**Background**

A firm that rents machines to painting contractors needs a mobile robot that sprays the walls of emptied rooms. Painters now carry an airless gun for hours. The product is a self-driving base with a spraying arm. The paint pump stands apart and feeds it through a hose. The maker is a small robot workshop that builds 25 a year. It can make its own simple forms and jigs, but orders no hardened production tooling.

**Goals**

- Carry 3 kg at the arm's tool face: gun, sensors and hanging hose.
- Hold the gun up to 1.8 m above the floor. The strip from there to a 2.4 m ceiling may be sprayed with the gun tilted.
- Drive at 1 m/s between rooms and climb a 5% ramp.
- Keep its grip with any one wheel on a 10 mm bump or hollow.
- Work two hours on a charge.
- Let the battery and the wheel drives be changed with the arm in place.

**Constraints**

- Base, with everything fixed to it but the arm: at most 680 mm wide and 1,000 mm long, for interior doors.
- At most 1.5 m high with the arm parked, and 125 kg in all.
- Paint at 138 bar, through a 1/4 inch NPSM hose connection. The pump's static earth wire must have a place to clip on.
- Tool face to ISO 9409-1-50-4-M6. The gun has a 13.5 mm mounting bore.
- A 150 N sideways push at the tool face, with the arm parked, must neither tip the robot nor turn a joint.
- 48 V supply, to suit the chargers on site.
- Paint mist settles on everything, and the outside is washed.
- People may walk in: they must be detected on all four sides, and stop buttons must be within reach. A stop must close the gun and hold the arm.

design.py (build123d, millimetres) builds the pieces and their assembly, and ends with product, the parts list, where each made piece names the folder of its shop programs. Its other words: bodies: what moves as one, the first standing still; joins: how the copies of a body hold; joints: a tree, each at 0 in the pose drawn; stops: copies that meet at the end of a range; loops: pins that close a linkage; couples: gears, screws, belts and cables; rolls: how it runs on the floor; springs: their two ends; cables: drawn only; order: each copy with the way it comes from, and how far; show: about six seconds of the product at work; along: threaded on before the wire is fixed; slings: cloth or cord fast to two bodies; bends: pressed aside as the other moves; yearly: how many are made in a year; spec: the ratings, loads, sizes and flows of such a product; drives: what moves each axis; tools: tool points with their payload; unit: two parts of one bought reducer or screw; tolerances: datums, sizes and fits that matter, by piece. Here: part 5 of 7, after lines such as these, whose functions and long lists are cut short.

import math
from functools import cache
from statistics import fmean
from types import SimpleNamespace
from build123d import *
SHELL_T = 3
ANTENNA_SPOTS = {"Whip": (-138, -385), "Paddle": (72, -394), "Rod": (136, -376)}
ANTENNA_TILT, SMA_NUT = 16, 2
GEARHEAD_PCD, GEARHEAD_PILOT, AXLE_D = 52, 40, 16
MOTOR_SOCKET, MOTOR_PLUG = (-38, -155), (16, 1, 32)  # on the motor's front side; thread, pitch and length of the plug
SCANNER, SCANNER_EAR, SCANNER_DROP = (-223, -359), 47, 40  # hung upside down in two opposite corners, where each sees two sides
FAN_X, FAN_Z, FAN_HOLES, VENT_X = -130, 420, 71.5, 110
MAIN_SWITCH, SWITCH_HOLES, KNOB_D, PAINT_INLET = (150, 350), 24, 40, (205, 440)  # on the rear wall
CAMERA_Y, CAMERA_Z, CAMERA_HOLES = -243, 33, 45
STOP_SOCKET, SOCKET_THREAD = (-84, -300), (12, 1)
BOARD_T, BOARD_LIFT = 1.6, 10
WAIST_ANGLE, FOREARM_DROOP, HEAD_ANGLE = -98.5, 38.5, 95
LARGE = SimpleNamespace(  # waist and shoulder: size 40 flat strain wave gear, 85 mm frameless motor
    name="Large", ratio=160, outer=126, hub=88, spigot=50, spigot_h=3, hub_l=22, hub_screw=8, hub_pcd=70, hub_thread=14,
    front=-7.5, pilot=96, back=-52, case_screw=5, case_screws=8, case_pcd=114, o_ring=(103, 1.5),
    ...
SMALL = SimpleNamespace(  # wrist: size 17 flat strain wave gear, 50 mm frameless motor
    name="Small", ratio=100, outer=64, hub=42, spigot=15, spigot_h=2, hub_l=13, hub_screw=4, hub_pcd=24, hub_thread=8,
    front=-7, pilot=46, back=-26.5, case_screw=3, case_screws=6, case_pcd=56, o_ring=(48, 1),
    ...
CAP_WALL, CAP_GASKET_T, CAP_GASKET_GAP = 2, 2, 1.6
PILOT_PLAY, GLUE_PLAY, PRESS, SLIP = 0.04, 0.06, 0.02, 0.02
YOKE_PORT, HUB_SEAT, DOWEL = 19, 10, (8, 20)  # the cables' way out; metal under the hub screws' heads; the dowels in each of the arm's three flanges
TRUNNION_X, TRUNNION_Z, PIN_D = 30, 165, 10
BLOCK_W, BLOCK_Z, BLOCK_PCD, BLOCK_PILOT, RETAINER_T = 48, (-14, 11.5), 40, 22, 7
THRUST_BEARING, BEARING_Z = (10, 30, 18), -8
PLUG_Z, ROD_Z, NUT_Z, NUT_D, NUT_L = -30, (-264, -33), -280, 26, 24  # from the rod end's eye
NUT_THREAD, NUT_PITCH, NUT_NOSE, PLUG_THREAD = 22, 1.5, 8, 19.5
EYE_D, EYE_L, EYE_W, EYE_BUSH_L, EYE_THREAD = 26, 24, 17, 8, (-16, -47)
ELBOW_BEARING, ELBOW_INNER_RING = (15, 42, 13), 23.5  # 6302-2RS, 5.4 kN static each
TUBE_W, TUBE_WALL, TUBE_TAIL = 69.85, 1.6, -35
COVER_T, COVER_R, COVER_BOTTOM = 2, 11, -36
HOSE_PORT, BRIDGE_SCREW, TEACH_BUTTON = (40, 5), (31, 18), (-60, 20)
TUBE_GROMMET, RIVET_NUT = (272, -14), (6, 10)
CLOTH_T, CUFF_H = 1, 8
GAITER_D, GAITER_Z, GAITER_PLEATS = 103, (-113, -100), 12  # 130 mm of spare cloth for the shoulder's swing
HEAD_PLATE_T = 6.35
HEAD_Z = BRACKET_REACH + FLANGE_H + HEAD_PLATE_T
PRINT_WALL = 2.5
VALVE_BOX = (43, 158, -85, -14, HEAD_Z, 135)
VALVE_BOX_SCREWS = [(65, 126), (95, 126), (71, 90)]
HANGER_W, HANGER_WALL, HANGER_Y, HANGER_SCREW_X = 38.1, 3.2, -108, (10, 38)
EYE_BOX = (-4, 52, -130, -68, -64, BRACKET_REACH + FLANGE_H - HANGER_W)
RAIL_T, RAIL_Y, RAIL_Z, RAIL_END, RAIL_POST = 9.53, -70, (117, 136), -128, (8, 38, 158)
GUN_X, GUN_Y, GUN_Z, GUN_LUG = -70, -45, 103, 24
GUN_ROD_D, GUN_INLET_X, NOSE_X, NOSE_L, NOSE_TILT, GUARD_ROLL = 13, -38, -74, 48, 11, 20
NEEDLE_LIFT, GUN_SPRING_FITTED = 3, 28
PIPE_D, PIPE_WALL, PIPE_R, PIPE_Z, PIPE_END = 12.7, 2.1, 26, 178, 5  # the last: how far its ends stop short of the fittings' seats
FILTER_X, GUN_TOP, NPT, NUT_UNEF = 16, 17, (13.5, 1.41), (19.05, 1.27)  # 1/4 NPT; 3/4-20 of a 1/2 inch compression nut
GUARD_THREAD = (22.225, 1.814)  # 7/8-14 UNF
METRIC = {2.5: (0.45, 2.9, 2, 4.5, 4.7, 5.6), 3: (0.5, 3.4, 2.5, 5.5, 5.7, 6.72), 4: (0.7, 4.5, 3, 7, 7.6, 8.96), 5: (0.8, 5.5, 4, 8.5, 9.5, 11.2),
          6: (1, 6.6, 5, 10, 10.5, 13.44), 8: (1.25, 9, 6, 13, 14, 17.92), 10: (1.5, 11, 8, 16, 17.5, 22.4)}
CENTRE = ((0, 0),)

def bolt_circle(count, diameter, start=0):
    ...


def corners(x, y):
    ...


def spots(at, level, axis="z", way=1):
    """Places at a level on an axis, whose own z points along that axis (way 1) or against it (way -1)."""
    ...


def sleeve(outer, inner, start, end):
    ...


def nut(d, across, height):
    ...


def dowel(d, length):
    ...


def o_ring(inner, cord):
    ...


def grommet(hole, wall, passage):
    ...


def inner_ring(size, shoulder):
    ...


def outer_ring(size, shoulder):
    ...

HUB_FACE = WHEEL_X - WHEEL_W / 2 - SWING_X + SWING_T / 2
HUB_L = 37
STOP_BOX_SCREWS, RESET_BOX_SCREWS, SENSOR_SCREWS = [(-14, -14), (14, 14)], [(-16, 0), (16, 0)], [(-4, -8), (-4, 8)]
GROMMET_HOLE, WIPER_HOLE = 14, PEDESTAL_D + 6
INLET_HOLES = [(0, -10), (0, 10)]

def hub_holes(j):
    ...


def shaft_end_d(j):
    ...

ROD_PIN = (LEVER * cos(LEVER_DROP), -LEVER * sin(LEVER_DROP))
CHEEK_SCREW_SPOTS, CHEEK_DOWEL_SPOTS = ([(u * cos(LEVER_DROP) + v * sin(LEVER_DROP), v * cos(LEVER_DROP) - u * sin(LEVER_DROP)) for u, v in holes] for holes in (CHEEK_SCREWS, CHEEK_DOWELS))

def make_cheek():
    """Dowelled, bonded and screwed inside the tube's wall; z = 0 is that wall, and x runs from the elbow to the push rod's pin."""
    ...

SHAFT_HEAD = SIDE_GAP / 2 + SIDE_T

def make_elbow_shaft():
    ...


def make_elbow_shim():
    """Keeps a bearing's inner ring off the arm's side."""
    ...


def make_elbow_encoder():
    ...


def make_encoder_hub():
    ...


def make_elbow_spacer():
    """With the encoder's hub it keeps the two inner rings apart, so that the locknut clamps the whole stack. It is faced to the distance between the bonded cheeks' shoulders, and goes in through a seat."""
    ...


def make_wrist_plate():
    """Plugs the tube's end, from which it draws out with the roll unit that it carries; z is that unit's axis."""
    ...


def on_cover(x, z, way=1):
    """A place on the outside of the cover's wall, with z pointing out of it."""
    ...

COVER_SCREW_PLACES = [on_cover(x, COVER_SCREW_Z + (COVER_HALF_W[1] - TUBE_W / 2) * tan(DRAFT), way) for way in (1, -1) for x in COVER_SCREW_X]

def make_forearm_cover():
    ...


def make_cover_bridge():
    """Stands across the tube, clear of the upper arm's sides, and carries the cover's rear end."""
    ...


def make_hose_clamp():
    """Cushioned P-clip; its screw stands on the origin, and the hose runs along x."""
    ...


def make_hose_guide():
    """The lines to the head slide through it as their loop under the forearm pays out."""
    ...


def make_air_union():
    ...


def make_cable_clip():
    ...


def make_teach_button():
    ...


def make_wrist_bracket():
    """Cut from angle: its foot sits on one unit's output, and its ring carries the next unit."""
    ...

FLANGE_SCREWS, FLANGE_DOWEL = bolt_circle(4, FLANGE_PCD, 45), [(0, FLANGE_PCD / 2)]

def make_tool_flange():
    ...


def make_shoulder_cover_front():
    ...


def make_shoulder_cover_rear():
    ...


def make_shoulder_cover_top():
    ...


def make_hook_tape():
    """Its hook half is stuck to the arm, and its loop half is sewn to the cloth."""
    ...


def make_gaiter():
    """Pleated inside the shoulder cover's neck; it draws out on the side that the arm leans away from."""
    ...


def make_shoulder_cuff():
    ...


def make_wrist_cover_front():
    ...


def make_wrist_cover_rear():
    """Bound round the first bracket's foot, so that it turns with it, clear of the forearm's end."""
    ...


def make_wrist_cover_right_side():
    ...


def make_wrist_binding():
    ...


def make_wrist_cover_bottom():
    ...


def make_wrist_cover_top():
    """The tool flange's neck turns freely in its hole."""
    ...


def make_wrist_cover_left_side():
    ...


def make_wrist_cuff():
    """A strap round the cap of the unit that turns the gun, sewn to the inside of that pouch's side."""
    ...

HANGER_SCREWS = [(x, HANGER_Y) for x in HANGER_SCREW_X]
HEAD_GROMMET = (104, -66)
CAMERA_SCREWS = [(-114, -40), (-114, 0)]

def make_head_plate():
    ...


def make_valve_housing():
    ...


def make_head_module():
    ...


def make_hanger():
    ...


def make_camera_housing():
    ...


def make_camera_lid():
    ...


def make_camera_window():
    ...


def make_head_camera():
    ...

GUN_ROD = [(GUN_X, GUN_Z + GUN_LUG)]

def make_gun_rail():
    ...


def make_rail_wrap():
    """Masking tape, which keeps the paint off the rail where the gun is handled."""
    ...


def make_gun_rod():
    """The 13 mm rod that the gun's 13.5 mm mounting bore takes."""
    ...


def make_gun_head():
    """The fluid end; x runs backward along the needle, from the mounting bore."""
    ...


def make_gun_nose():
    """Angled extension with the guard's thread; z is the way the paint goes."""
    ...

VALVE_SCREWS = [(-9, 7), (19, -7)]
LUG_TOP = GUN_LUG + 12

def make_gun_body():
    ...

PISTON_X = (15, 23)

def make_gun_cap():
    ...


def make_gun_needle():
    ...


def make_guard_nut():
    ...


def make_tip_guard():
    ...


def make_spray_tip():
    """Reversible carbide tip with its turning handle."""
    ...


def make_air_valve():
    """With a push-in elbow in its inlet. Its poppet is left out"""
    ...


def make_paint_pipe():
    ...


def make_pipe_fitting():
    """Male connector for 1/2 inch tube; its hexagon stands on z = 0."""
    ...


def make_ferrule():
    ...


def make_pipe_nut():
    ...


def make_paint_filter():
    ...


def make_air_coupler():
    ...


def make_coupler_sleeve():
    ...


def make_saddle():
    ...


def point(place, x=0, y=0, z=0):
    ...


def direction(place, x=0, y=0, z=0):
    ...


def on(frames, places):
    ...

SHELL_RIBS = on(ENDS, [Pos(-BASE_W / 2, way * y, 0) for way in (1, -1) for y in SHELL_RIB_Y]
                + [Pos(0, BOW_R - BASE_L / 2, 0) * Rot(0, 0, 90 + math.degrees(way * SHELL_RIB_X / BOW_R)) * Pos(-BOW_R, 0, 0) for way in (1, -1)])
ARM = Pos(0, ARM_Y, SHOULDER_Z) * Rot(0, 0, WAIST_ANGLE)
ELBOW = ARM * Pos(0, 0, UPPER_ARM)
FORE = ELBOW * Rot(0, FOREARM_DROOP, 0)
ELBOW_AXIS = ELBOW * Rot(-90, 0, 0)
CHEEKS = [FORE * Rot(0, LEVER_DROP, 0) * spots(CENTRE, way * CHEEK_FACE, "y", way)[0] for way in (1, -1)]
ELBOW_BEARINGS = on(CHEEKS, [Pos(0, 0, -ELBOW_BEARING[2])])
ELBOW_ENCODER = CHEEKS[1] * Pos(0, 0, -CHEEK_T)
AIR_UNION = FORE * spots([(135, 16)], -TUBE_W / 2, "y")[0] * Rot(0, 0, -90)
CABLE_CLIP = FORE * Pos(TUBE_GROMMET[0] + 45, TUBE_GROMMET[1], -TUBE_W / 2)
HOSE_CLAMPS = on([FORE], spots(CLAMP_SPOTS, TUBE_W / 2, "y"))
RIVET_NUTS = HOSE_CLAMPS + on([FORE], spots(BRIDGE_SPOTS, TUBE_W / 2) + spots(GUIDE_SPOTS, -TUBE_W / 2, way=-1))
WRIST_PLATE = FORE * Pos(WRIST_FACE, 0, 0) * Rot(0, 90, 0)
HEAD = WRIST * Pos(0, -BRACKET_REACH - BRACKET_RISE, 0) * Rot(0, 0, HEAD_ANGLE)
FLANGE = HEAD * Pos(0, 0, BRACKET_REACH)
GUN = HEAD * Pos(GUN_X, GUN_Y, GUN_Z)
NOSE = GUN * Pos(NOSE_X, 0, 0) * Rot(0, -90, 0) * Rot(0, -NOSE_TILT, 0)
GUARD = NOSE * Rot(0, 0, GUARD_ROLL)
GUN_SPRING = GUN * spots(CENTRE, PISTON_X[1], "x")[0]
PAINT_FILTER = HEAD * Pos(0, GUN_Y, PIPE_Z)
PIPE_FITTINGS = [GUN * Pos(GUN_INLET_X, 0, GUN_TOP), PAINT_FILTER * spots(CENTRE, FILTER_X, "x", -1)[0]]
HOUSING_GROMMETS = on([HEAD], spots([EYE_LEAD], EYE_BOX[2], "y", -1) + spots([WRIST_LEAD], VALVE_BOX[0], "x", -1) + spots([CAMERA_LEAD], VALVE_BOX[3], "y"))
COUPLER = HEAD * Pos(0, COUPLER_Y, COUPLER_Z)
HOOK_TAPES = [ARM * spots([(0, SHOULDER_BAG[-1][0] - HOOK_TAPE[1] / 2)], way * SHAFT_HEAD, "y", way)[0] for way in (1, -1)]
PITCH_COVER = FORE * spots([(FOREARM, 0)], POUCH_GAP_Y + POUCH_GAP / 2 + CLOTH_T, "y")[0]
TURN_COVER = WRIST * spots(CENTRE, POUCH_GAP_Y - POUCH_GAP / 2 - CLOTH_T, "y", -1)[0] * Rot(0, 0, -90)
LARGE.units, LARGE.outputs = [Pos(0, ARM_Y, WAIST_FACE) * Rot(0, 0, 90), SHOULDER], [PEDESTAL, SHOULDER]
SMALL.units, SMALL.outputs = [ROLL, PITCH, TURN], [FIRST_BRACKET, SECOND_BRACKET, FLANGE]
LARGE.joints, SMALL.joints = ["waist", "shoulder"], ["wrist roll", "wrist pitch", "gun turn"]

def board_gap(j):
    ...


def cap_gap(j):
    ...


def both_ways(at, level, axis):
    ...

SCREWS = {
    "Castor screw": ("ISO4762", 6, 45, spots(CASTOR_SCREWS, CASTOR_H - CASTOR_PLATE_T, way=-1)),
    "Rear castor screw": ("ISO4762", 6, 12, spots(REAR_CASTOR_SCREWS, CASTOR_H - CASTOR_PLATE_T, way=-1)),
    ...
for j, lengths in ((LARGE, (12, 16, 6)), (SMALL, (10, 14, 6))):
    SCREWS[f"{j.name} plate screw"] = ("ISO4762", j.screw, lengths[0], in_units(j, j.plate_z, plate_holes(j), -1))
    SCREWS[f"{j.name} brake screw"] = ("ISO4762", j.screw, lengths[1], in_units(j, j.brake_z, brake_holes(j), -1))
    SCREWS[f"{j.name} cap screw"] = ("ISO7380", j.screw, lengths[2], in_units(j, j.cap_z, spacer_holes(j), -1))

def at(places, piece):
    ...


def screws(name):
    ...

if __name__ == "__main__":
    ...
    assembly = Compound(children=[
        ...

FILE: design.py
        *at(CHEEKS, make_cheek()),  # Cheek
        *at(ELBOW_BEARINGS, inner_ring(ELBOW_BEARING, ELBOW_INNER_RING)),  # Elbow inner ring
        *at(ELBOW_BEARINGS, outer_ring(ELBOW_BEARING, ELBOW_INNER_RING)),  # Elbow outer ring
        ELBOW_AXIS * make_elbow_shaft(),  # Elbow shaft-1
        *at(on([ELBOW], both_ways(CENTRE, 0, "y")), make_elbow_shim()),  # Elbow shim
        ELBOW_AXIS * make_elbow_spacer(),  # Elbow spacer-1
        ELBOW_AXIS * Pos(0, 0, -SHAFT_HEAD - 7) * nut(14, 21, 7),  # Elbow locknut-1
        ELBOW_ENCODER * make_elbow_encoder(),  # Elbow encoder-1
        ELBOW_ENCODER * make_encoder_hub(),  # Encoder hub-1
        FORE * spots([ROD_PIN], -35, "y")[0] * dowel(PIN_D - SLIP, 70),  # Rod pin-1
        *at(on([FORE], both_ways(CHEEK_DOWEL_SPOTS, TUBE_W / 2 - 12, "y")), dowel(4, 12)),  # Cheek dowel
        *at(RIVET_NUTS, sleeve(RIVET_NUT[0], 4, -RIVET_NUT[1], 0)),  # Rivet nut
        WRIST_PLATE * make_wrist_plate(),  # Wrist plate-1
        FORE * make_forearm_cover(),  # Forearm cover-1
        FORE * make_cover_bridge(),  # Cover bridge-1
        *at(on([FORE], [place * Pos(0, 0, -COVER_T - 3.5) for place in COVER_SCREW_PLACES]), sleeve(12, 3.2, 0, 3.5)),  # Cover washer
        *at(HOSE_CLAMPS, make_hose_clamp()),  # Hose clamp
        FORE * make_hose_guide(),  # Hose guide-1
        FORE * spots([TUBE_GROMMET], -TUBE_W / 2, way=-1)[0] * grommet(GROMMET_HOLE, TUBE_WALL, 7),  # Tube grommet-1
        FORE * on_cover(*TEACH_BUTTON) * make_teach_button(),  # Teach button-1
        AIR_UNION * make_air_union(),  # Air union-1
        CABLE_CLIP * make_cable_clip(),  # Cable clip-1
        *at(SMALL.outputs[:2], make_wrist_bracket()),  # Wrist bracket
        FLANGE * make_tool_flange(),  # Tool flange-1
        HEAD * spots(FLANGE_DOWEL, HEAD_Z - 14)[0] * dowel(6, 14),  # Flange dowel-1
        ARM * make_shoulder_cover_front(),  # Shoulder cover front-1
        ARM * make_shoulder_cover_rear(),  # Shoulder cover rear-1
        ARM * make_shoulder_cover_top(),  # Shoulder cover top-1
        ARM * make_gaiter(),  # Gaiter-1
        ARM * Pos(0, 0, GAITER_Z[0] - CUFF_H) * make_shoulder_cuff(),  # Shoulder cuff-1
        *at(HOOK_TAPES, make_hook_tape()),  # Hook tape
        PITCH_COVER * make_wrist_cover_front(),  # Wrist cover front-1
        PITCH_COVER * make_wrist_cover_rear(),  # Wrist cover rear-1
        PITCH_COVER * make_wrist_cover_right_side(),  # Wrist cover right side-1
        PITCH_COVER * make_wrist_binding(),  # Wrist binding-1
        TURN_COVER * make_wrist_cover_bottom(),  # Wrist cover bottom-1
        TURN_COVER * make_wrist_cover_top(),  # Wrist cover top-1
        TURN_COVER * make_wrist_cover_left_side(),  # Wrist cover left side-1
        TURN_COVER * make_wrist_cuff(),  # Wrist cuff-1
        HEAD * make_head_plate(),  # Head plate-1
        HEAD * make_valve_housing(),  # Valve housing-1
        HEAD * make_head_module(),  # Head module-1
        HEAD * make_camera_housing(),  # Camera housing-1
        HEAD * make_camera_lid(),  # Camera lid-1
        HEAD * make_camera_window(),  # Camera window-1
        HEAD * make_head_camera(),  # Head camera-1
        HEAD * make_gun_rail(),  # Gun rail-1
        HEAD * make_rail_wrap(),  # Rail wrap-1
        HEAD * make_saddle(),  # Saddle-1
        HEAD * Pos(0, HANGER_Y, EYE_BOX[5] + HANGER_W / 2) * make_hanger(),  # Hanger-1
        *at(on([HEAD], spots(HANGER_SCREWS, EYE_BOX[5])), sleeve(5, 4, -8, 0)),  # Insert
        HEAD * spots([HEAD_GROMMET], HEAD_Z - HEAD_PLATE_T, way=-1)[0] * grommet(GROMMET_HOLE, HEAD_PLATE_T, 9),  # Head grommet-1
        HEAD * spots(GUN_ROD, RAIL_Y, "y")[0] * make_gun_rod(),  # Gun rod-1
        GUN * make_gun_head(),  # Gun head-1
        GUN * make_gun_body(),  # Gun body-1
        GUN * make_gun_cap(),  # Gun cap-1
        GUN * make_gun_needle(),  # Gun needle-1
        GUN * make_air_valve(),  # Air valve-1
        GUN_SPRING * sleeve(15, 10, 0, GUN_SPRING_FITTED),  # Gun spring-1
        GUN * spots(CENTRE, sum(PISTON_X) / 2, "x")[0] * o_ring(36, 2),  # Piston ring-1
        NOSE * make_gun_nose(),  # Gun nose-1
        NOSE * make_guard_nut(),  # Guard nut-1
        GUARD * make_tip_guard(),  # Tip guard-1
        GUARD * make_spray_tip(),  # Spray tip-1
        PIPE_FITTINGS[0] * Pos(0, 0, PIPE_END) * make_paint_pipe(),  # Paint pipe-1
        *at(PIPE_FITTINGS, make_pipe_fitting()),  # Pipe fitting
        *at(PIPE_FITTINGS, make_ferrule()),  # Ferrule
        *at(PIPE_FITTINGS, make_pipe_nut()),  # Pipe nut
        *at(HOUSING_GROMMETS, grommet(GROMMET_HOLE, PRINT_WALL, 4.4)),  # Housing grommet
        PAINT_FILTER * make_paint_filter(),  # Paint filter-1
        COUPLER * make_air_coupler(),  # Air coupler-1
        COUPLER * make_coupler_sleeve(),  # Coupler sleeve-1
        *screws("Castor screw"),  # Castor screw
        *screws("Rear castor screw"),  # Rear castor screw
        *screws("Gearmotor screw"),  # Gearmotor screw
        *screws("Wheel screw"),  # Wheel screw
        *screws("Strap screw"),  # Strap screw
        *screws("Chassis unit screw"),  # Chassis unit screw
        *screws("Scanner screw"),  # Scanner screw
        *screws("Ledge screw"),  # Ledge screw
        *screws("Shell screw"),  # Shell screw
        *screws("Pillar foot screw"),  # Pillar foot screw
        *screws("Pillar top screw"),  # Pillar top screw
        *screws("Box screw"),  # Box screw
        *screws("Box unit screw"),  # Box unit screw
        *screws("Board screw"),  # Board screw
        *screws("Deck screw"),  # Deck screw
        *screws("Under-deck screw"),  # Under-deck screw
        *screws("Bracket screw"),  # Bracket screw
        *screws("Fender screw"),  # Fender screw
        *screws("Deck camera screw"),  # Deck camera screw
        *screws("End wall screw"),  # End wall screw
        *screws("Corner screw"),  # Corner screw
        *screws("Side wall screw"),  # Side wall screw
        *screws("Fan screw"),  # Fan screw
        *screws("Switch screw"),  # Switch screw
        *screws("Inlet screw"),  # Inlet screw
        *screws("Socket screw"),  # Socket screw
        *screws("Earth screw"),  # Earth screw
        *screws("Waist case screw"),  # Waist case screw
        *screws("Yoke foot screw"),  # Yoke foot screw
        *screws("Yoke hub screw"),  # Yoke hub screw
        *screws("Shoulder case screw"),  # Shoulder case screw
        *screws("Shoulder rear screw"),  # Shoulder rear screw
        *screws("Spacer screw"),  # Spacer screw
        *screws("Gusset spacer screw"),  # Gusset spacer screw
        *screws("Gusset screw"),  # Gusset screw
        *screws("Servo screw"),  # Servo screw
        *screws("Servo brake screw"),  # Servo brake screw
        *screws("Rotor hub screw"),  # Rotor hub screw
        *screws("End plate screw"),  # End plate screw
        *screws("Servo encoder screw"),  # Servo encoder screw
        *screws("Cheek screw"),  # Cheek screw
        *screws("Rod pin screw"),  # Rod pin screw
        *screws("Encoder screw"),  # Encoder screw
        *screws("Wrist plate screw"),  # Wrist plate screw
        *screws("Cover screw"),  # Cover screw
        *screws("Rear cover screw"),  # Rear cover screw
        *screws("Bridge screw"),  # Bridge screw
        *screws("Hose clamp screw"),  # Hose clamp screw
        *screws("Hose guide screw"),  # Hose guide screw
        *screws("Small case screw"),  # Small case screw
        *screws("Small hub screw"),  # Small hub screw
        *screws("Flange screw"),  # Flange screw
        *screws("Head plate screw"),  # Head plate screw
        *screws("Rail screw"),  # Rail screw
        *screws("Rail end screw"),  # Rail end screw
        *screws("Gun rod screw"),  # Gun rod screw
        *screws("Gun clamp screw"),  # Gun clamp screw
        *screws("Valve screw"),  # Valve screw
        *screws("Hanger screw"),  # Hanger screw
        *screws("Valve housing screw"),  # Valve housing screw
        *screws("Module screw"),  # Module screw
        *screws("Head camera screw"),  # Head camera screw
        *screws("Camera lid screw"),  # Camera lid screw
        *screws("Saddle screw"),  # Saddle screw
        *screws("Saddle clamp screw"),  # Saddle clamp screw
        *screws("Large plate screw"),  # Large plate screw
        *screws("Large brake screw"),  # Large brake screw
        *screws("Large cap screw"),  # Large cap screw
        *screws("Small plate screw"),  # Small plate screw
        *screws("Small brake screw"),  # Small brake screw
        *screws("Small cap screw"),  # Small cap screw
    ])


# ======== Pieces

STEEL, ALUMINIUM, SHEET_ALUMINIUM = "mild steel S235", "aluminium 6061-T6", "aluminium 5052-H32"
FRAME_PAINT, BOX_PAINT, ANODISED = "black paint", "#d2ccc6 paint", "aluminium"
SHELL_PLASTIC, WHITE, BLACK, GREY, BLUE = "#d6cdc6 plastic", "#ececec plastic", "black plastic", "#85888c plastic", "#2a55a8 plastic"
CLOTH = "#f0f0ee fabric"

MADE = {
    (STEEL, FRAME_PAINT): ["Chassis plate", "Post", "Top frame", "Box boss", "Battery tray", "Pivot lug", "Swing arm", "Pivot tube", "Castor pad", "Battery strap", "Spring shelf", "Spring spigot"],
    ("steel C45", "zinc steel"): ["Pivot pin", "Trunnion pin", "Rotor hub"],
    ("ABS", SHELL_PLASTIC): ["Upper shell", "Lower panel", "Label plate"],
    ("ABS", BLACK): ["Skirt", "Band", "Upper band", "Shell rib", "Bay side", "Bay front", "Bay rear"],
    ("ABS", "#dcdcde plastic"): ["Forearm cover"],
    ("ABS", WHITE): ["Camera lid"],
    ("ASA", WHITE): ["Valve housing", "Camera housing", "Hose guide"],
    ("ASA", GREY): ["Saddle"],
    ("acrylic", "#ff3a44 plastic"): ["Diffuser"],
    ("acrylic", "#4a1c20 plastic"): ["Camera window"],
    ("rubber EPDM", "black rubber"): ["Large cap gasket", "Small cap gasket"],
    ("foam", "black rubber"): ["Deck gasket", "Plug pad"],
    ("fabric", CLOTH): ["Shoulder cover front", "Shoulder cover rear", "Shoulder cover top", "Wrist cover front", "Wrist cover rear", "Wrist cover bottom", "Wrist cover top",
                        "Wrist cover right side", "Wrist cover left side"],
    (SHEET_ALUMINIUM, BOX_PAINT): ["Front wall", "Rear wall", "Left wall", "Right wall", "Deck", "Deck lid"],
    (SHEET_ALUMINIUM, ANODISED): ["Camera bracket", "Hose fender"],
    (ALUMINIUM, ANODISED): [
        "Castor riser", "Box floor", "Pillar", "Arm plate", "Pedestal", "Shoulder yoke", "Right arm side", "Left arm side", "Gusset", "Spine", "Arm spacer", "Trunnion block", "Bearing retainer",
        "Barrel", "Rod guide", "Servo end plate", "Forearm tube", "Cheek", "Cover bridge", "Wrist plate", "Wrist bracket", "Tool flange", "Head plate", "Hanger", "Gun rail",
        *[f"{size} {piece}" for size in ("Large", "Small") for piece in ("housing", "bearing plate", "cap")]],
    (ALUMINIUM, "black anodised"): ["Servo housing"],
    ("phosphor bronze", "bronze"): ["Tip bush"],
    ("alloy steel 42CrMo4", "steel"): ["Large rotor shaft", "Small rotor shaft", "Elbow shaft"],
    ("stainless steel 303", "stainless steel"): ["Elbow shim", "Elbow spacer", "Rod end", "Gun rod", "Large cable tube", "Small cable tube"],
    ("stainless steel 304", "stainless steel"): ["Push tube", "Nut sleeve", "Rod plug", "Paint pipe"],
    ("FR4", "green plastic"): ["Large driver board", "Small driver board", "Interface board"],
    ("spring steel", "zinc steel"): ["Suspension spring"],
}


def threads(d, at, start, end, axis="z", pitch=None, male=False):
    return [{"male": male, "d": d, "pitch": pitch or METRIC[d][0], "from": point(a), "to": point(b)} for a, b in zip(spots(at, start, axis), spots(at, end, axis))]


def bought(name, finish, material, grams, *thread_lists):
    return {"bought": name, "finish": finish, "material": material, "grams": grams, **({"threads": sum(thread_lists, [])} if thread_lists else {})}


def spacer(d, length, stud):
    return bought(f"hex spacer M{d} x {length:g}, male-female", "brass", "brass C360", 2, threads(d, CENTRE, 0, -stud, male=True), threads(d, CENTRE, length, length - 6))


GEARMOTOR = "brushless motor 48 V 200 W with 15:1 planetary gearhead, spring brake and encoder"
WHEEL, CASTOR = "polyurethane drive wheel 150 x 45, bore 16 with keyway", "swivel castor 100 mm, 129 high, 80 kg"
STOP_STATION, RESET_STATION = "emergency stop station, mushroom button, two break contacts 24 V 3 A", "stop and reset station: stop button with two break contacts, reset button with one make contact, 24 V 3 A"
STEREO_CAMERA, ISOLATOR = "stereo depth camera 5 V 2 W, 90 x 25 x 25", "rotary battery disconnect switch 48 V 100 A, with detents"
SERVO_MOTOR, SERVO_BRAKE = "frameless brushless motor 68 x 30, 48 V 400 W, 1.1 N m at 9.7 A", "permanent-magnet holding brake 48 V, 37 mm, 1.5 N m"
BALL_SCREW, THRUST_PAIR = "ball screw 14 x 2 with nut, 4.5 kN dynamic and 10 kN static", "angular contact ball bearings 7200, matched pair"
HOLLOW_ENCODER = "absolute hollow-shaft encoder 5 V with plug, bore 15"
SPRAY_GUN, TIP_GUARD = "automatic airless spray gun 350 bar, air-opened, with angled extension", "tip guard 7/8-14 with reversible tip 517"
AIR_COUPLER = "air quick coupler with bend guard and push-in outlet 6 mm"
CAPSULE = "capsule slip ring 16 x 19, gold on gold, 2 ways 48 V 8 A and 4 signal ways, with leads"
SMA, BEARING_STEEL = dict(pitch=0.706), "bearing steel 100Cr6"

BOUGHT = {
    "Battery": bought("lithium battery 48 V 20 Ah, 60 A, with protection board, thermistor, two-pole connector and fused charge terminal", "#3c3f44 plastic", "ABS", 9500),
    "Pivot bush": bought("flanged polymer plain bearing 12 x 14 x 13", GREY, "PA6", 1),
    "Trunnion bush": bought("flanged polymer plain bearing 10 x 12 x 12", GREY, "PA6", 1),
    "Eye bush": bought("flanged polymer plain bearing 10 x 12 x 9", GREY, "PA6", 0.7),
    "E-clip": {"bought": "DIN6799 10"},
    "Gearmotor": bought(GEARMOTOR, "black paint", "aluminium", 2840, threads(5, bolt_circle(4, GEARHEAD_PCD, 45), 0, -10),
                        threads(MOTOR_PLUG[0], [(0, MOTOR_SOCKET[1])], MOTOR_SOCKET[0], MOTOR_SOCKET[0] - 8, "y", MOTOR_PLUG[1], male=True)),
    "Motor plug": bought("keyed hybrid plug M16, 3 power contacts 20 A and 8 signal contacts", BLACK, "PA6", 25, threads(MOTOR_PLUG[0], CENTRE, -7, 0, pitch=MOTOR_PLUG[1])),
    "Gearmotor shaft": bought(GEARMOTOR, "steel", "steel", 160, threads(6, CENTRE, HUB_FACE + HUB_L - 0.5, HUB_FACE + HUB_L - 16.5)),
    "Wheel hub": bought(WHEEL, "aluminium", "aluminium", 620),
    "Tyre": bought(WHEEL, "dark grey rubber", "TPU", 290),

    "Wheel washer": bought("shaft end washer 6.6 x 22 x 1.6", "zinc steel", "steel", 4),
    "Castor plate": bought(CASTOR, "zinc steel", "steel", 380),
    "Castor fork": bought(CASTOR, "zinc steel", "steel", 420),
    "Castor wheel": bought(CASTOR, "dark grey rubber", "TPU", 220),
    "Castor nut": {"bought": "ISO7040 M6"},
    "Scanner": bought("safety laser scanner 24 V 4 W, 275 degrees", BLACK, "PC", 500),
    "Scanner spacer": spacer(4, SCANNER_DROP, 4.5) | {"grams": 14},
    "Base computer": bought("fanless navigation computer 24 V 25 W with gyro", "black paint", "aluminium", 1200),
    "Wheel controller": bought("two-channel brushless motor controller 48 V 2 x 20 A with brake outputs and safe torque off", "aluminium", "aluminium", 450),
    "Fuse block": bought("fuse block 48 V 100 A, four ways, with negative bar", BLACK, "PBT-GF30", 200),
    "Converter": bought("DC-DC converter 48 V to 24 V 300 W", "aluminium", "aluminium", 400),
    "Router": bought("wireless router 24 V 6 W", "black paint", "aluminium", 280),
    "Loudspeaker": bought("warning loudspeaker 24 V 3 W", BLACK, "ABS", 90),
    "Vision computer": bought("fanless vision computer 24 V 60 W with five CAN ports", "black paint", "aluminium", 2000),
    "Compressor": bought("oil-free air compressor 24 V 60 W, 6 bar, with pressure switch", "aluminium", "aluminium", 1600),
    "Safety relay": bought("two-channel safety relay 24 V 2 W, six forcibly guided contacts 48 V 2 A", "yellow plastic", "PA6", 250),
    "Safety controller": bought("safety controller 24 V 4 W, eight two-channel inputs, monitored reset", "yellow plastic", "PA6", 280),
    "Brake chopper": bought("brake chopper 48 V, clamps at 56 V, with a 2 ohm resistor for 1500 W peak", "aluminium", "aluminium", 450),
    "Control fuse block": bought("fuse block 24 V 20 A, six ways, with negative bar", BLACK, "PBT-GF30", 90),
    "Arm fuse block": bought("fuse block 48 V 60 A, four ways, with negative bar and signal terminals", BLACK, "PBT-GF30", 140),
    "Contactor": bought("DC contactor 48 V 80 A with mirror contact", BLACK, "PBT-GF30", 300),
    "Second contactor": bought("DC contactor 48 V 80 A with mirror contact", BLACK, "PBT-GF30", 300),
    "Label tape": bought("double-sided acrylic foam tape 19 x 1.1", "grey rubber", "foam", 0.6),
    "LED strip": bought("flexible red LED strip 24 V 2 W, self-adhesive", "red plastic", "silicone", 8),
    "Antenna socket": bought("SMA bulkhead socket", "brass", "brass C360", 5, threads(6.35, CENTRE, -SHELL_T, SMA_NUT + 6, male=True, **SMA)),
    "Antenna nut": bought("SMA panel nut with captive tooth washer", "brass", "brass C360", 0.6, threads(6.35, CENTRE, 0, SMA_NUT, **SMA)),
    "Shell plug": bought("snap-in hole plug 16", SHELL_PLASTIC, "PA6", 1),
    **{f"{kind} antenna": bought(f"{kind.lower()} antenna, SMA", BLACK, "ABS", 25, threads(6.35, CENTRE, 0, 7, **SMA)) for kind in ANTENNA_SPOTS},
    "Floor spacer": spacer(3, BOARD_LIFT, 4.5),
    "Fan": bought("fan 80 x 25, 24 V 2 W", BLACK, "PBT-GF30", 90, threads(4, corners(FAN_HOLES / 2, FAN_HOLES / 2), 0, 25)),
    "Filter mat": bought("peel-off filter mat 84 x 84", "white felt", "felt", 6),
    "Main switch": bought(ISOLATOR, BLACK, "PA6", 180, threads(4, corners(SWITCH_HOLES, SWITCH_HOLES), 0, -10)),
    "Switch knob": bought(ISOLATOR, "red plastic", "PA6", 25),
    "Paint inlet": bought("hose elbow block 1/4 NPSM, 350 bar", "stainless steel", "stainless steel 316", 220, threads(4, INLET_HOLES, 0, 9)),
    "Wall socket": bought("surface-mounted charging socket 48 V 16 A with pilot contacts", "#34363c plastic", "PA6", 110, threads(4, [(0, -18), (0, 18)], 0, 8, "x")),
    "Socket plug": bought("circular bayonet plug 48 V 16 A with pilot contacts", BLACK, "PA6", 35),
    "Charge plug": bought("two-pole battery connector 48 V 50 A with pilot contacts and dust cover", BLUE, "PC", 40),
    "Earth lug": bought("earthing eye M4", "stainless steel", "stainless steel 304", 22, threads(4, CENTRE, 0, 7, "x")),
    "Earth bar": bought("bare earth bar, four ways 4 mm2, with toothed feet", "brass", "brass C360", 150),
    "Earth tag": bought("toothed ring terminal M4 for 2.5 mm2", "zinc steel", "brass C260", 1),
    "Tooth washer": bought("toothed lock washer DIN 6797 A, M5", "stainless steel", "stainless steel 304", 0.2),
    "Stop base": bought(STOP_STATION, BLACK, "PC", 90, threads(4, STOP_BOX_SCREWS, 0, 8)),
    "Stop lid": bought(STOP_STATION, "#e0cc3c plastic", "PC", 50),
    "Stop button": bought(STOP_STATION, "#c0282e plastic", "PA6", 40),
    "Gland": bought(STOP_STATION, "#a8aaac plastic", "PA6", 8),
    "Deck socket": bought("angled M12 panel connector, 4 poles 4 A", BLACK, "PA6", 15, threads(SOCKET_THREAD[0], CENTRE, 0, -10, pitch=SOCKET_THREAD[1], male=True)),
    "Reset base": bought(RESET_STATION, BLACK, "PC", 40, threads(4, RESET_BOX_SCREWS, 0, 8)),
    "Reset box": bought(RESET_STATION, "#e8a81e plastic", "PC", 60),
    "Reset button": bought(RESET_STATION, "#8c1c20 plastic", "PA6", 8),
    "Restart button": bought(RESET_STATION, BLACK, "PA6", 3),
    "Side sensor": bought("ultrasonic wall distance sensor 24 V 1 W", "aluminium", "aluminium", 80, threads(4, SENSOR_SCREWS, 0, 8)),
    "Deck grommet": bought("rubber grommet 14 x 3, bore 4", "black rubber", "rubber", 1),
    "Reset grommet": bought("rubber grommet 14 x 3, bore 7", "black rubber", "rubber", 1),
    "Waist grommet": bought("rubber grommet 25 x 2", "black rubber", "rubber", 1),
    "Chassis grommet": bought("split rubber grommet 22 x 5, bore 8", "black rubber", "rubber", 3),
    "Bay grommet": bought("split rubber grommet 14 x 2, bore 3", "black rubber", "rubber", 1),
    "Scanner grommet": bought("split rubber grommet 14 x 2, bore 5", "black rubber", "rubber", 1),
    "Head grommet": bought("rubber grommet 14 x 6", "black rubber", "rubber", 1),
    "Housing grommet": bought("split rubber grommet 14 x 2.5, bore 4", "grey rubber", "rubber", 1),
    "Deck camera": bought(STEREO_CAMERA, "aluminium", "aluminium", 65, threads(3, [(way * CAMERA_HOLES / 2, 0) for way in (1, -1)], 0, -5, "y")),
    "Camera glass": bought(STEREO_CAMERA, BLACK, "glass", 7),
    "Slip ring": bought(CAPSULE, BLACK, "PBT-GF30", 6),
    "Slip ring rotor": bought(CAPSULE, BLACK, "PBT-GF30", 3),
    "Blanking plug": bought("blanking plug 25", BLACK, "TPE", 1),
    "Small port bush": bought(f"snap-in cable bush {SMALL.port_d} x {CAP_WALL}", BLACK, "TPE", 0.3),
    **{name: bought(f"keyed {kind}, 3 power contacts 15 A (30 A peak) and 4 signal contacts", BLACK, "PA6", 2)
       for name, kind in (("Large socket", "snap-in panel socket"), ("Harness socket", "in-line socket on an adhesive base"), ("Harness plug", "cable plug"))},
    "Waist wiper": bought("V-ring seal 88", "black rubber", "rubber NBR", 10),
    "Buffer": {"bought": "FOOT 16x5"},
    "Rod pin": bought("parallel pin ISO 2338, 10 h8 x 70", "steel", "steel", 43),
    "Cheek dowel": {"bought": "ISO2338 4x12"},
    "Yoke dowel": {"bought": "ISO2338 {}x{}".format(*DOWEL)},
    "Spine nut": {"bought": "ISO7040 M6"},
    "Flange dowel": {"bought": "ISO2338 6x14"},
    "Ball screw": bought(BALL_SCREW, "steel", BEARING_STEEL, 310, threads(10, CENTRE, BLOCK_Z[0], BEARING_Z, pitch=1, male=True)),
    "Ball nut": bought(BALL_SCREW, "steel", BEARING_STEEL, 80, threads(NUT_THREAD, CENTRE, NUT_Z, NUT_Z + NUT_NOSE, pitch=NUT_PITCH, male=True)),
    "Rod bush": bought("polymer plain bearing for a 3/4 inch rod, 12 long", GREY, "PA6", 1.5),
    "Rod wiper": bought("press-in wiper for a 3/4 inch rod", "black rubber", "rubber NBR", 1),
    "Servo stator": bought(SERVO_MOTOR, "copper", "steel", 300),
    "Servo rotor": bought(SERVO_MOTOR, "blackened steel", "steel", 100),
    "Servo brake": bought(SERVO_BRAKE, "zinc steel", "steel", 95),
    "Servo brake disc": bought(SERVO_BRAKE, "steel", "steel", 18),
    "Servo inner ring": {"bought": "BEARING 688"},
    "Servo outer ring": {"bought": "BEARING 688"},
    "Encoder magnet": bought("encoder magnet 6 x 3, N35SH, diametrically magnetised", "chrome", "steel", 0.6),
    "Servo encoder": bought("on-axis magnetic encoder 5 V, with lead and plug", BLACK, "PA6-GF30", 5),
    "Thrust inner ring": bought(THRUST_PAIR, "steel", BEARING_STEEL, 24),
    "Thrust outer ring": bought(THRUST_PAIR, "steel", BEARING_STEEL, 38),
    "Screw locknut": {"bought": "ISO4035 M10x1"},
    "Rod locknut": {"bought": "ISO4035 M10"},
    "Elbow locknut": {"bought": "ISO4035 M14x1"},
    **{f"Elbow {ring} ring": bought("sealed ball bearing 6302-2RS, 15 x 42 x 13, greased for life", "steel", BEARING_STEEL, grams) for ring, grams in (("inner", 26), ("outer", 56))},
    "Elbow encoder": bought(HOLLOW_ENCODER, BLACK, "PA6-GF30", 12),
    "Encoder hub": bought(HOLLOW_ENCODER, "aluminium", "aluminium", 5),
    "Cover washer": bought("rubber washer 12 x 3.2 x 4", "black rubber", "rubber", 1),
    "Hose clamp": bought("cushioned P-clip 8 mm", "stainless steel", "stainless steel 304", 5),
    "Rivet nut": bought("flush rivet nut M4", "zinc steel", "steel", 1.2, threads(4, CENTRE, 0, -RIVET_NUT[1])),
    "Tube grommet": bought("split rubber grommet 14 x 1.6", "black rubber", "rubber", 1),
    "Teach button": bought("snap-in push button 24 V 0.5 A, with plug", BLACK, "PA6", 5),
    "Air union": bought("push-in union 6 mm on an adhesive base", BLACK, "PBT-GF30", 6),
    "Cable clip": bought("cable clip 4 mm on an adhesive base", BLACK, "PA6", 1),
    "Head module": bought("CAN valve driver and camera adapter 48 V 5 W, with bus terminator", GREY, "aluminium", 60, threads(3, VALVE_BOX_SCREWS, VALVE_BOX[2] + PRINT_WALL, VALVE_BOX[2] + PRINT_WALL + 6, "y")),
    "Head camera": bought("short-range depth camera 5 V 2 W", "aluminium", "aluminium", 55, threads(3, CAMERA_SCREWS, EYE_BOX[0] + PRINT_WALL, EYE_BOX[0] + PRINT_WALL + 5, "x")),
    "Hook tape": bought("hook-and-loop fastener 25 x 12, one half self-adhesive", CLOTH, "fabric", 0.6),
    "Gaiter": bought("pleated fabric gaiter 90 x 103, 13 to 130 long", CLOTH, "fabric", 5),
    **{f"{joint} cuff": bought(f"hook-and-loop strap 8 x {length}", CLOTH, "fabric", length / 120) for joint, length in (("Shoulder", 300), ("Wrist", 240))},
    "Wrist binding": bought("elastic band 3 x 2, 180 long", CLOTH, "fabric", 1),
    "Insert": {"bought": "INSERT M4x8"},
    "Gun head": bought(SPRAY_GUN, "#6b4a2c paint", "stainless steel 316", 250, threads(NPT[0], [(GUN_INLET_X, 0)], GUN_TOP, GUN_TOP - 11, pitch=NPT[1])),
    "Gun nose": bought(SPRAY_GUN, "#b9a888 paint", "stainless steel 316", 90, threads(GUARD_THREAD[0], CENTRE, 34, NOSE_L, pitch=GUARD_THREAD[1], male=True)),
    "Gun body": bought(SPRAY_GUN, "#efe6c2 paint", "aluminium", 170, threads(3, VALVE_SCREWS, LUG_TOP, LUG_TOP - 6), threads(5, CENTRE, LUG_TOP, GUN_LUG + 6.7)),
    "Gun cap": bought(SPRAY_GUN, "aluminium", "aluminium", 80),
    "Gun needle": bought(SPRAY_GUN, "stainless steel", "stainless steel 420", 35),
    "Gun spring": bought(SPRAY_GUN, "steel", "spring steel", 10),
    "Piston ring": {"bought": "ORING 36x2"},
    "Rail wrap": bought("crepe masking tape 38 wide, three turns", "#efe6c2 paint", "paper", 1),
    "Air valve": bought("3/2 solenoid air valve 48 V 3 W, normally closed, with push-in elbow 6 mm", "#8e8c88 paint", "aluminium", 110),
    "Guard nut": bought(TIP_GUARD, "chrome", "aluminium", 18, threads(GUARD_THREAD[0], CENTRE, NOSE_L - 13, NOSE_L, pitch=GUARD_THREAD[1])),
    "Tip guard": bought(TIP_GUARD, BLUE, "PA6", 22),
    "Spray tip": bought(TIP_GUARD, BLUE, "stainless steel 316", 16),
    "Paint filter": bought("in-line paint filter, 1/4 NPSM swivel to 1/4 NPT, 350 bar", "stainless steel", "stainless steel 316", 160, threads(NPT[0], CENTRE, FILTER_X, FILTER_X + 11, "x", NPT[1])),
    "Pipe fitting": bought("compression fitting body, 1/2 inch tube to 1/4 NPT, 350 bar", "stainless steel", "stainless steel 316", 34,
                           threads(NPT[0], CENTRE, 0, -9, pitch=NPT[1], male=True), threads(NUT_UNEF[0], CENTRE, 6, 17, pitch=NUT_UNEF[1], male=True)),
    "Ferrule": bought("front and back ferrule for 1/2 inch tube", "stainless steel", "stainless steel 316", 4),
    "Pipe nut": bought("compression nut for 1/2 inch tube", "stainless steel", "stainless steel 316", 25, threads(NUT_UNEF[0], CENTRE, 9, 19.5, pitch=NUT_UNEF[1])),
    "Air coupler": bought(AIR_COUPLER, "chrome", "brass C360", 50),
    "Coupler sleeve": bought(AIR_COUPLER, "#1f4fc0 plastic", "TPU", 14),
}
for j, size, motor, bearing, tube_bearing, grams in (
        (LARGE, 40, "85 x 22, 48 V 400 W, 1.43 N m at 9 A", "sealed ball bearing 6807, 35 x 47 x 7", "sealed ball bearing 6705, 25 x 32 x 4", (1900, 1300, 400, 310, 90, 230, 40, 7, 3.5, 24)),
        (SMALL, 17, "50 x 16, 48 V 140 W, 0.27 N m at 3.4 A", None, "shielded ball bearing MR128, 8 x 12 x 3.5", (250, 170, 40, 66, 21, 55, 8, 2.5, 0.5, 8))):
    gear, motor = f"strain wave reducer size {size}, {j.ratio}:1, hollow, with crossed roller output bearing and seal{', dowelled flange' * (j is LARGE)}", f"frameless brushless motor {motor}"
    brake = f"spring-applied brake 48 V, {j.brake} mm"
    BOUGHT |= {
        f"{j.name} gear case": bought(gear, "steel", "steel", grams[0]),
        f"{j.name} gear output": bought(gear, "steel", "steel", grams[1], threads(j.hub_screw, hub_holes(j), 0, -j.hub_thread)),
        f"{j.name} wave generator": bought(gear, "steel", "steel", grams[2]),
        f"{j.name} stator": bought(motor, "copper", "steel", grams[3]),
        f"{j.name} rotor": bought(motor, "blackened steel", "steel", grams[4]),
        f"{j.name} brake": bought(brake, "zinc steel", "steel", grams[5]),
        f"{j.name} brake disc": bought(brake, "steel", "steel", grams[6]),
        f"{j.name} motor encoder": bought(f"absolute magnetic encoder ring with 1.3 mm poles, bore {shaft_end_d(j)}", "blackened steel", "steel", grams[9]),
        f"{j.name} output encoder": bought(f"absolute magnetic encoder ring with 1.3 mm poles, bore {j.tube}", "blackened steel", "steel", grams[7]),
        f"{j.name} read head": bought("solder-down read head for 1.3 mm poles, SPI, 3.3 V, gap 0.1 to 0.7", BLACK, "PBT-GF30", 0.2),
        **{f"{j.name} {ring} ring": bought(bearing, "steel", BEARING_STEEL, 14) if bearing else {"bought": "BEARING 6802"} for ring in ("inner", "outer")},
        **{f"{j.name} tube {ring} ring": bought(tube_bearing, "steel", BEARING_STEEL, grams[8]) for ring in ("inner", "outer")},
        f"{j.name} wave spring": bought(f"bearing preload wave spring for a {j.bearing[1]} mm bore, free height 3", "steel", "spring steel", j.bearing[1] / 40),
        **{f"{j.name} {what} seal": bought("shaft seal G {} x {} x {}".format(*seal), "black rubber", "rubber NBR", seal[0] / 20) for what, seal in (("shaft", j.seal), ("tube", j.tube_seal))},
        f"{j.name} O-ring": {"bought": "ORING {:g}x{:g}".format(*j.o_ring)},
        f"{j.name} board spacer": spacer(j.screw, board_gap(j), 5),
        f"{j.name} cap spacer": spacer(j.screw, cap_gap(j), 6),
    }

PIECES = {name: {"folder": name.lower().replace(" ", "_"), "material": material, "finish": finish} for (material, finish), names in MADE.items() for name in names}
PIECES |= BOUGHT | {name: {"bought": f"{standard} {'' if standard == 'TAPPING' else 'M'}{d:g}x{length:g}"} for name, (standard, d, length, _) in SCREWS.items()}
for name in ("Valve screw", "Gun clamp screw", "Gun rod screw", "End wall screw", "Corner screw", "Side wall screw", "Deck screw"):  # A2: they are washed with the gun and the box
    PIECES[name] |= {"material": "stainless steel 304", "finish": "stainless steel"}
PIECES["Spacer screw"] = bought("long countersunk socket screw DIN 7991, M6 x 100", "zinc steel", "steel", 22, threads(6, CENTRE, -76, -100, male=True))
PIECES["Elbow shaft"]["threads"] = threads(14, CENTRE, 1 - SHAFT_HEAD, -SHAFT_HEAD - 8, pitch=1, male=True)
PIECES["Rod end"]["threads"] = threads(10, CENTRE, *EYE_THREAD, male=True)
PIECES["Rod plug"]["threads"] = threads(10, CENTRE, PLUG_Z, PLUG_Z - PLUG_THREAD)
PIECES["Nut sleeve"]["threads"] = threads(NUT_THREAD, CENTRE, NUT_Z, NUT_Z + NUT_NOSE + 2 * NUT_PITCH, pitch=NUT_PITCH)


# ======== Bodies and joins

def first(*pieces):
    return [f"{piece}-1" for piece in pieces]


def nth(k, *pieces, each=1):
    """The copies that belong to the k-th of several like assemblies, counted from 0."""
    return [f"{piece}-{k * each + n + 1}" for piece in pieces for n in range(each)]


def every(*names):
    return [f"{name}-{n + 1}" for name in names for n in range(len(SCREWS[name][3]))]


def of_unit(j, k, *pieces, each=1):
    return nth(k, *[f"{j.name} {piece}" for piece in pieces], each=each)


def unit_case(j, k):
    return (of_unit(j, k, "gear case", "housing", "shaft seal", "stator", "wave spring", "bearing plate", "brake", "cap", "cap gasket", "O-ring", "driver board", j.inlet)
            + of_unit(j, k, "outer ring", "read head", each=2) + of_unit(j, k, "board spacer", "cap spacer", "plate screw", "brake screw", "cap screw", each=3) + nth(k, "Slip ring") * (j is SMALL))


def unit_output(j, k):
    return of_unit(j, k, "gear output", "cable tube", "tube inner ring", "output encoder") + nth(k, "Slip ring rotor") * (j is SMALL)


UNITS = [(j, k, joint) for j in (LARGE, SMALL) for k, joint in enumerate(j.joints)]
SIDES = list(enumerate(("right", "left")))
SHOULDER_HALVES = first("Shoulder cover front", "Shoulder cover rear")
POUCHES = [first("Wrist binding", "Wrist cover rear", "Wrist cover right side", "Wrist cover front"), first("Wrist cuff", "Wrist cover left side", "Wrist cover top", "Wrist cover bottom")]
GUN_PARTS = first("Gun head", "Gun nose", "Gun body", "Gun cap", "Gun spring")

BODIES = {
    "base": first("Chassis plate"),
    **{f"{side} swing arm": nth(k, "Swing arm", "Pivot tube", "Castor pad", "Spring shelf", "Spring spigot", "Castor plate", "Gearmotor", "Motor plug") + nth(k, "Pivot bush", each=2)
       + nth(k, "Gearmotor screw", "Rear castor screw", each=4) for k, side in SIDES},
    "switch knob": first("Switch knob"),
    **{f"{side} wheel": nth(k, "Gearmotor shaft", "Wheel hub", "Tyre", "Wheel washer", "Wheel screw") for k, side in SIDES},
    **{f"castor {k + 1} {part}": nth(k, f"Castor {part}") for k in range(4) for part in ("fork", "wheel")},
    **{f"{joint} rotor": of_unit(j, k, "rotor shaft", "rotor", "wave generator", "brake disc", "motor encoder", "tube seal", "tube outer ring") + of_unit(j, k, "inner ring", each=2) for j, k, joint in UNITS},
    "turret": first("Pedestal", "Waist wiper", "Shoulder yoke") + unit_output(LARGE, 0) + unit_output(LARGE, 1) + every("Yoke foot screw", "Yoke hub screw") + nth(0, "Yoke dowel", each=6)
    + first("Shoulder cuff", "Gaiter"),
    "upper arm": first("Right arm side", "Left arm side", "Spine", "Blanking plug", "Elbow shaft", "Elbow spacer", "Elbow locknut", "Encoder hub", "Shoulder cover top") + unit_case(LARGE, 1) + SHOULDER_HALVES
    + nth(0, "Arm spacer", "Spine nut", each=6) + nth(0, "Gusset", "Buffer", "Trunnion pin", "Elbow inner ring", "Elbow shim", "Hook tape", each=2)
    + every("Shoulder case screw", "Shoulder rear screw", "Spacer screw", "Gusset spacer screw", "Gusset screw") + nth(5, "Harness plug"),
    "actuator": first("Trunnion block", "Bearing retainer", "Barrel", "Rod guide", "Rod bush", "Rod wiper", "Thrust outer ring", "Servo housing", "Servo stator", "Servo brake", "Servo end plate",
                      "Servo outer ring", "Servo encoder") + nth(0, "Trunnion bush", each=2) + every("Servo screw", "Servo brake screw", "End plate screw", "Servo encoder screw"),
    "elbow screw": first("Ball screw", "Tip bush", "Thrust inner ring", "Screw locknut", "Servo brake disc", "Rotor hub", "Rotor hub screw", "Servo rotor", "Servo inner ring", "Encoder magnet"),
    "push rod": first("Ball nut", "Nut sleeve", "Push tube", "Rod plug", "Rod end", "Rod locknut") + nth(0, "Eye bush", each=2),
    "forearm": first("Forearm tube", "Elbow encoder", "Rod pin", "Wrist plate", "Forearm cover", "Cover bridge", "Hose guide", "Tube grommet", "Teach button", "Air union", "Cable clip")
    + nth(0, "Cheek", "Elbow outer ring", "Hose clamp", each=2) + nth(0, "Cover washer", "Cheek dowel", each=4) + nth(0, "Rivet nut", each=6) + unit_case(SMALL, 0) + nth(0, "Small case screw", each=6)
    + every("Cheek screw", "Rod pin screw", "Encoder screw", "Wrist plate screw", "Cover screw", "Rear cover screw", "Bridge screw", "Hose clamp screw", "Hose guide screw")
    + nth(1, "Harness socket", "Harness plug"),
    **{f"wrist {k + 1}": nth(k, "Wrist bracket") + nth(k, "Small hub screw", each=6) + unit_output(SMALL, k) + unit_case(SMALL, k + 1) + nth(k + 1, "Small case screw", each=6)
       + nth(k + 2, "Harness socket", "Harness plug") + POUCHES[k] for k in range(2)},
    "head": unit_output(SMALL, 2) + GUN_PARTS + nth(0, "Insert", "Pipe fitting", "Ferrule", "Pipe nut", each=2) + nth(0, "Housing grommet", each=3)
    + first("Tool flange", "Flange dowel", "Head plate", "Valve housing", "Head module", "Camera housing", "Camera lid", "Camera window", "Head camera", "Gun rail", "Rail wrap", "Saddle", "Hanger",
            "Head grommet", "Gun rod", "Air valve", "Guard nut", "Tip guard", "Spray tip", "Paint pipe", "Paint filter", "Air coupler", "Coupler sleeve")
    + every("Flange screw", "Head plate screw", "Rail screw", "Rail end screw", "Gun rod screw", "Gun clamp screw", "Valve screw", "Hanger screw", "Valve housing screw", "Module screw",
            "Head camera screw", "Camera lid screw", "Saddle screw", "Saddle clamp screw"),
    "needle": first("Gun needle", "Piston ring"),
}


def joined(how, copies, *others):
    """Each copy with one other, or with its own of as many."""
    return [[a, b, how] for a, b in zip(copies, others if len(others) > 1 else others * len(copies))]


JOINS = [
    # MIG fillet welds
    *joined("weld", nth(0, "Post", "Pivot lug", each=4) + nth(1, "Spring spigot", each=2) + first("Battery tray"), "Chassis plate-1"),
    *joined("weld", nth(0, "Post", "Box boss", each=4), "Top frame-1"),
    *[join for k in range(2) for join in joined("weld", nth(k, "Pivot tube", "Castor pad", "Spring shelf"), *nth(k, "Swing arm")) + joined("press", nth(k, "Pivot bush", each=2), *nth(k, "Pivot tube"))],
    *joined("weld", nth(0, "Spring spigot", each=2), *nth(0, "Spring shelf", each=2)),
    *joined("snap", nth(0, "E-clip", each=2), *nth(0, "Pivot pin", each=2)),
    *joined("glue", nth(0, "Wheel screw", each=2), *nth(0, "Gearmotor shaft", each=2)),  # thread locker
    *joined("glue", first("Skirt") + nth(0, "Band", "Label tape", each=2), "Lower panel-1"),
    *joined("glue", nth(0, "Label tape", each=2), "Label plate-1"),
    *joined("glue", nth(0, "Shell rib", each=len(SHELL_RIBS)), "Upper shell-1"),
    *joined("glue", nth(0, "Shell rib", each=len(SHELL_RIBS)), *[f"Upper band-{1 + (rib.position.Y > 0)}" for rib in SHELL_RIBS]),
    *joined("snap", nth(0, "Shell plug", each=2), "Upper shell-1"),
    *[join for k in range(2) for join in joined("glue", nth(k, "Diffuser", "LED strip", each=2), *nth(k, "Band"))],
    *joined("glue", first("Plug pad"), "Upper shell-1"),
    *joined("glue", nth(0, "Filter mat", each=2) + first("Charge plug"), *first("Rear wall", "Rear wall", "Plug pad")),  # they hang on hook tape and peel off
    *joined("press", first("Socket plug"), "Wall socket-1"),  # locked by a bayonet ring
    *joined("press", first("Waist wiper"), "Pedestal-1"),
    *joined("snap", nth(0, "Deck grommet", each=2) + first("Reset grommet"), "Deck-1"),
    *joined("snap", nth(0, "Chassis grommet", each=2), "Chassis plate-1"),
    *[join for frame in first("Chassis plate", "Top frame") for join in joined("glue", nth(0, "Bay side", each=2) + first("Bay front", "Bay rear"), frame)],  # polyurethane sealant
    *joined("glue", nth(0, "Post", each=4), "Bay side-1", "Bay side-2", "Bay side-2", "Bay side-1"),
    *joined("glue", nth(0, "Post", each=4), "Bay rear-1", "Bay rear-1", "Bay front-1", "Bay front-1"),
    *joined("snap", nth(0, "Bay grommet", each=7), *5 * first("Bay front"), *2 * first("Bay rear")),
    *joined("snap", nth(0, "Scanner grommet", each=4), *2 * ["Bay side-2"], *2 * ["Bay side-1"]),
    *joined("snap", nth(0, "Housing grommet", each=3), *first("Camera housing", "Valve housing", "Valve housing")),
    *[[*of_unit(j, k, j.inlet, "cap"), "snap"] for j, k, _ in UNITS],
    *joined("press", nth(0, "Harness plug", each=6), *nth(0, "Harness socket", each=4), *nth(0, "Large socket", each=2)),  # pushed in and latched
    *joined("glue", nth(0, "Harness socket", each=4), *first("Box floor", "Forearm tube"), "Small cap-2", "Small cap-3"),
    *joined("snap", first("Waist grommet", "Blanking plug", "Teach button", "Head grommet"), *nth(0, "Large cap", each=2), *first("Forearm cover", "Head plate")),
    *[join for j, k, _ in UNITS for join in (
        joined("glue", of_unit(j, k, "stator", "cable tube", "output encoder"), *of_unit(j, k, "housing", "gear output", "cable tube"))
        + joined("glue", of_unit(j, k, "rotor", "motor encoder", "tube outer ring"), *of_unit(j, k, "rotor shaft"))
        + joined("press", of_unit(j, k, "wave generator", "brake disc", "tube seal") + of_unit(j, k, "inner ring", each=2), *of_unit(j, k, "rotor shaft"))
        + joined("press", of_unit(j, k, "shaft seal"), *of_unit(j, k, "housing")) + joined("glue", of_unit(j, 2 * k, "outer ring"), *of_unit(j, k, "housing"))
        + joined("solder", of_unit(j, k, "read head", each=2), *of_unit(j, k, "driver board")))],
    *joined("glue", nth(0, "Slip ring rotor", each=3), *nth(0, "Small cable tube", each=3)),
    *[join for k, seat in enumerate(("Large gear output-1", "Pedestal-1", "Large gear output-2")) for join in joined("press", nth(k, "Yoke dowel", each=2), seat)],
    *joined("glue", nth(0, "Arm spacer", each=6) + nth(0, "Buffer", each=2), "Spine-1"),
    *joined("press", nth(0, "Trunnion bush", each=2), "Trunnion block-1"),
    *joined("press", nth(0, "Eye bush", each=2), "Rod end-1"),
    *joined("glue", first("Bearing retainer", "Rod guide", "Servo stator", "Servo rotor", "Encoder magnet"), *first("Barrel", "Barrel", "Servo housing", "Rotor hub", "Ball screw")),
    *joined("press", first("Rod bush", "Rod wiper", "Tip bush", "Servo outer ring"), *first("Rod guide", "Rod guide", "Ball screw", "Servo end plate")),
    *joined("weld", first("Nut sleeve", "Rod plug"), "Push tube-1"),  # TIG
    *joined("glue", nth(0, "Cheek", each=2) + first("Air union", "Cable clip"), "Forearm tube-1"),
    *[join for k in range(2) for join in joined("press", nth(k, "Cheek dowel", each=2), *nth(k, "Cheek"))],
    *joined("crimp", nth(0, "Rivet nut", each=6), "Forearm tube-1"),  # drawn without the bulge that setting gives them
    *joined("snap", first("Tube grommet"), "Forearm tube-1"),
    *joined("press", nth(0, "Elbow outer ring", each=2), *nth(0, "Cheek", each=2)),
    *joined("press", first("Flange dowel"), "Tool flange-1"),
    *joined("glue", first("Rod end", "Ball nut", "Screw locknut", "Elbow locknut"), *first("Rod plug", "Nut sleeve", "Ball screw", "Elbow shaft")),  # thread locker
    *joined("press", nth(0, "Insert", each=2), "Camera housing-1"),  # melted in
    *joined("glue", first("Rail wrap"), "Gun rail-1"),
    *joined("glue", first("Camera window"), "Camera housing-1"),
    *joined("crimp", nth(0, "Ferrule", each=2), "Paint pipe-1"),  # swaged on by their nuts
    # One seam of each fabric cover, and a slit to each hole in its panels, closes with hook-and-loop tape, so that the cover comes off
    *joined("sew", SHOULDER_HALVES[1:], SHOULDER_HALVES[0]), *[join for half in SHOULDER_HALVES for join in joined("sew", first("Shoulder cover top", "Gaiter"), half)],
    *joined("sew", nth(0, "Hook tape", each=2) + first("Shoulder cuff"), *first("Shoulder cover top", "Shoulder cover top", "Gaiter")),
    *[join for strap, *panels, shell in POUCHES for join in joined("sew", panels, shell) + joined("sew", [strap], panels[0])],
    *joined("glue", nth(0, "Hook tape", each=2), *first("Right arm side", "Left arm side")),
    *joined("tie", first("Shoulder cuff", "Wrist binding", "Wrist cuff"), *first("Pedestal", "Wrist bracket"), "Small cap-3"),
]


# ======== Joints and drives

def hinge(name, carrier, moves, place, axis=(0, 0, 1), **more):
    return {"name": name, "type": "hinge", "on": carrier, "moves": moves, "at": point(place), "axis": direction(place, *axis), **more}


X, Y, Z = (1, 0, 0), (0, 1, 0), (0, 0, 1)
PITCH_BEND = 90 + FOREARM_DROOP
CARRIERS = {"waist": "base", "shoulder": "upper arm", "wrist roll": "forearm", "wrist pitch": "wrist 1", "gun turn": "wrist 2"}
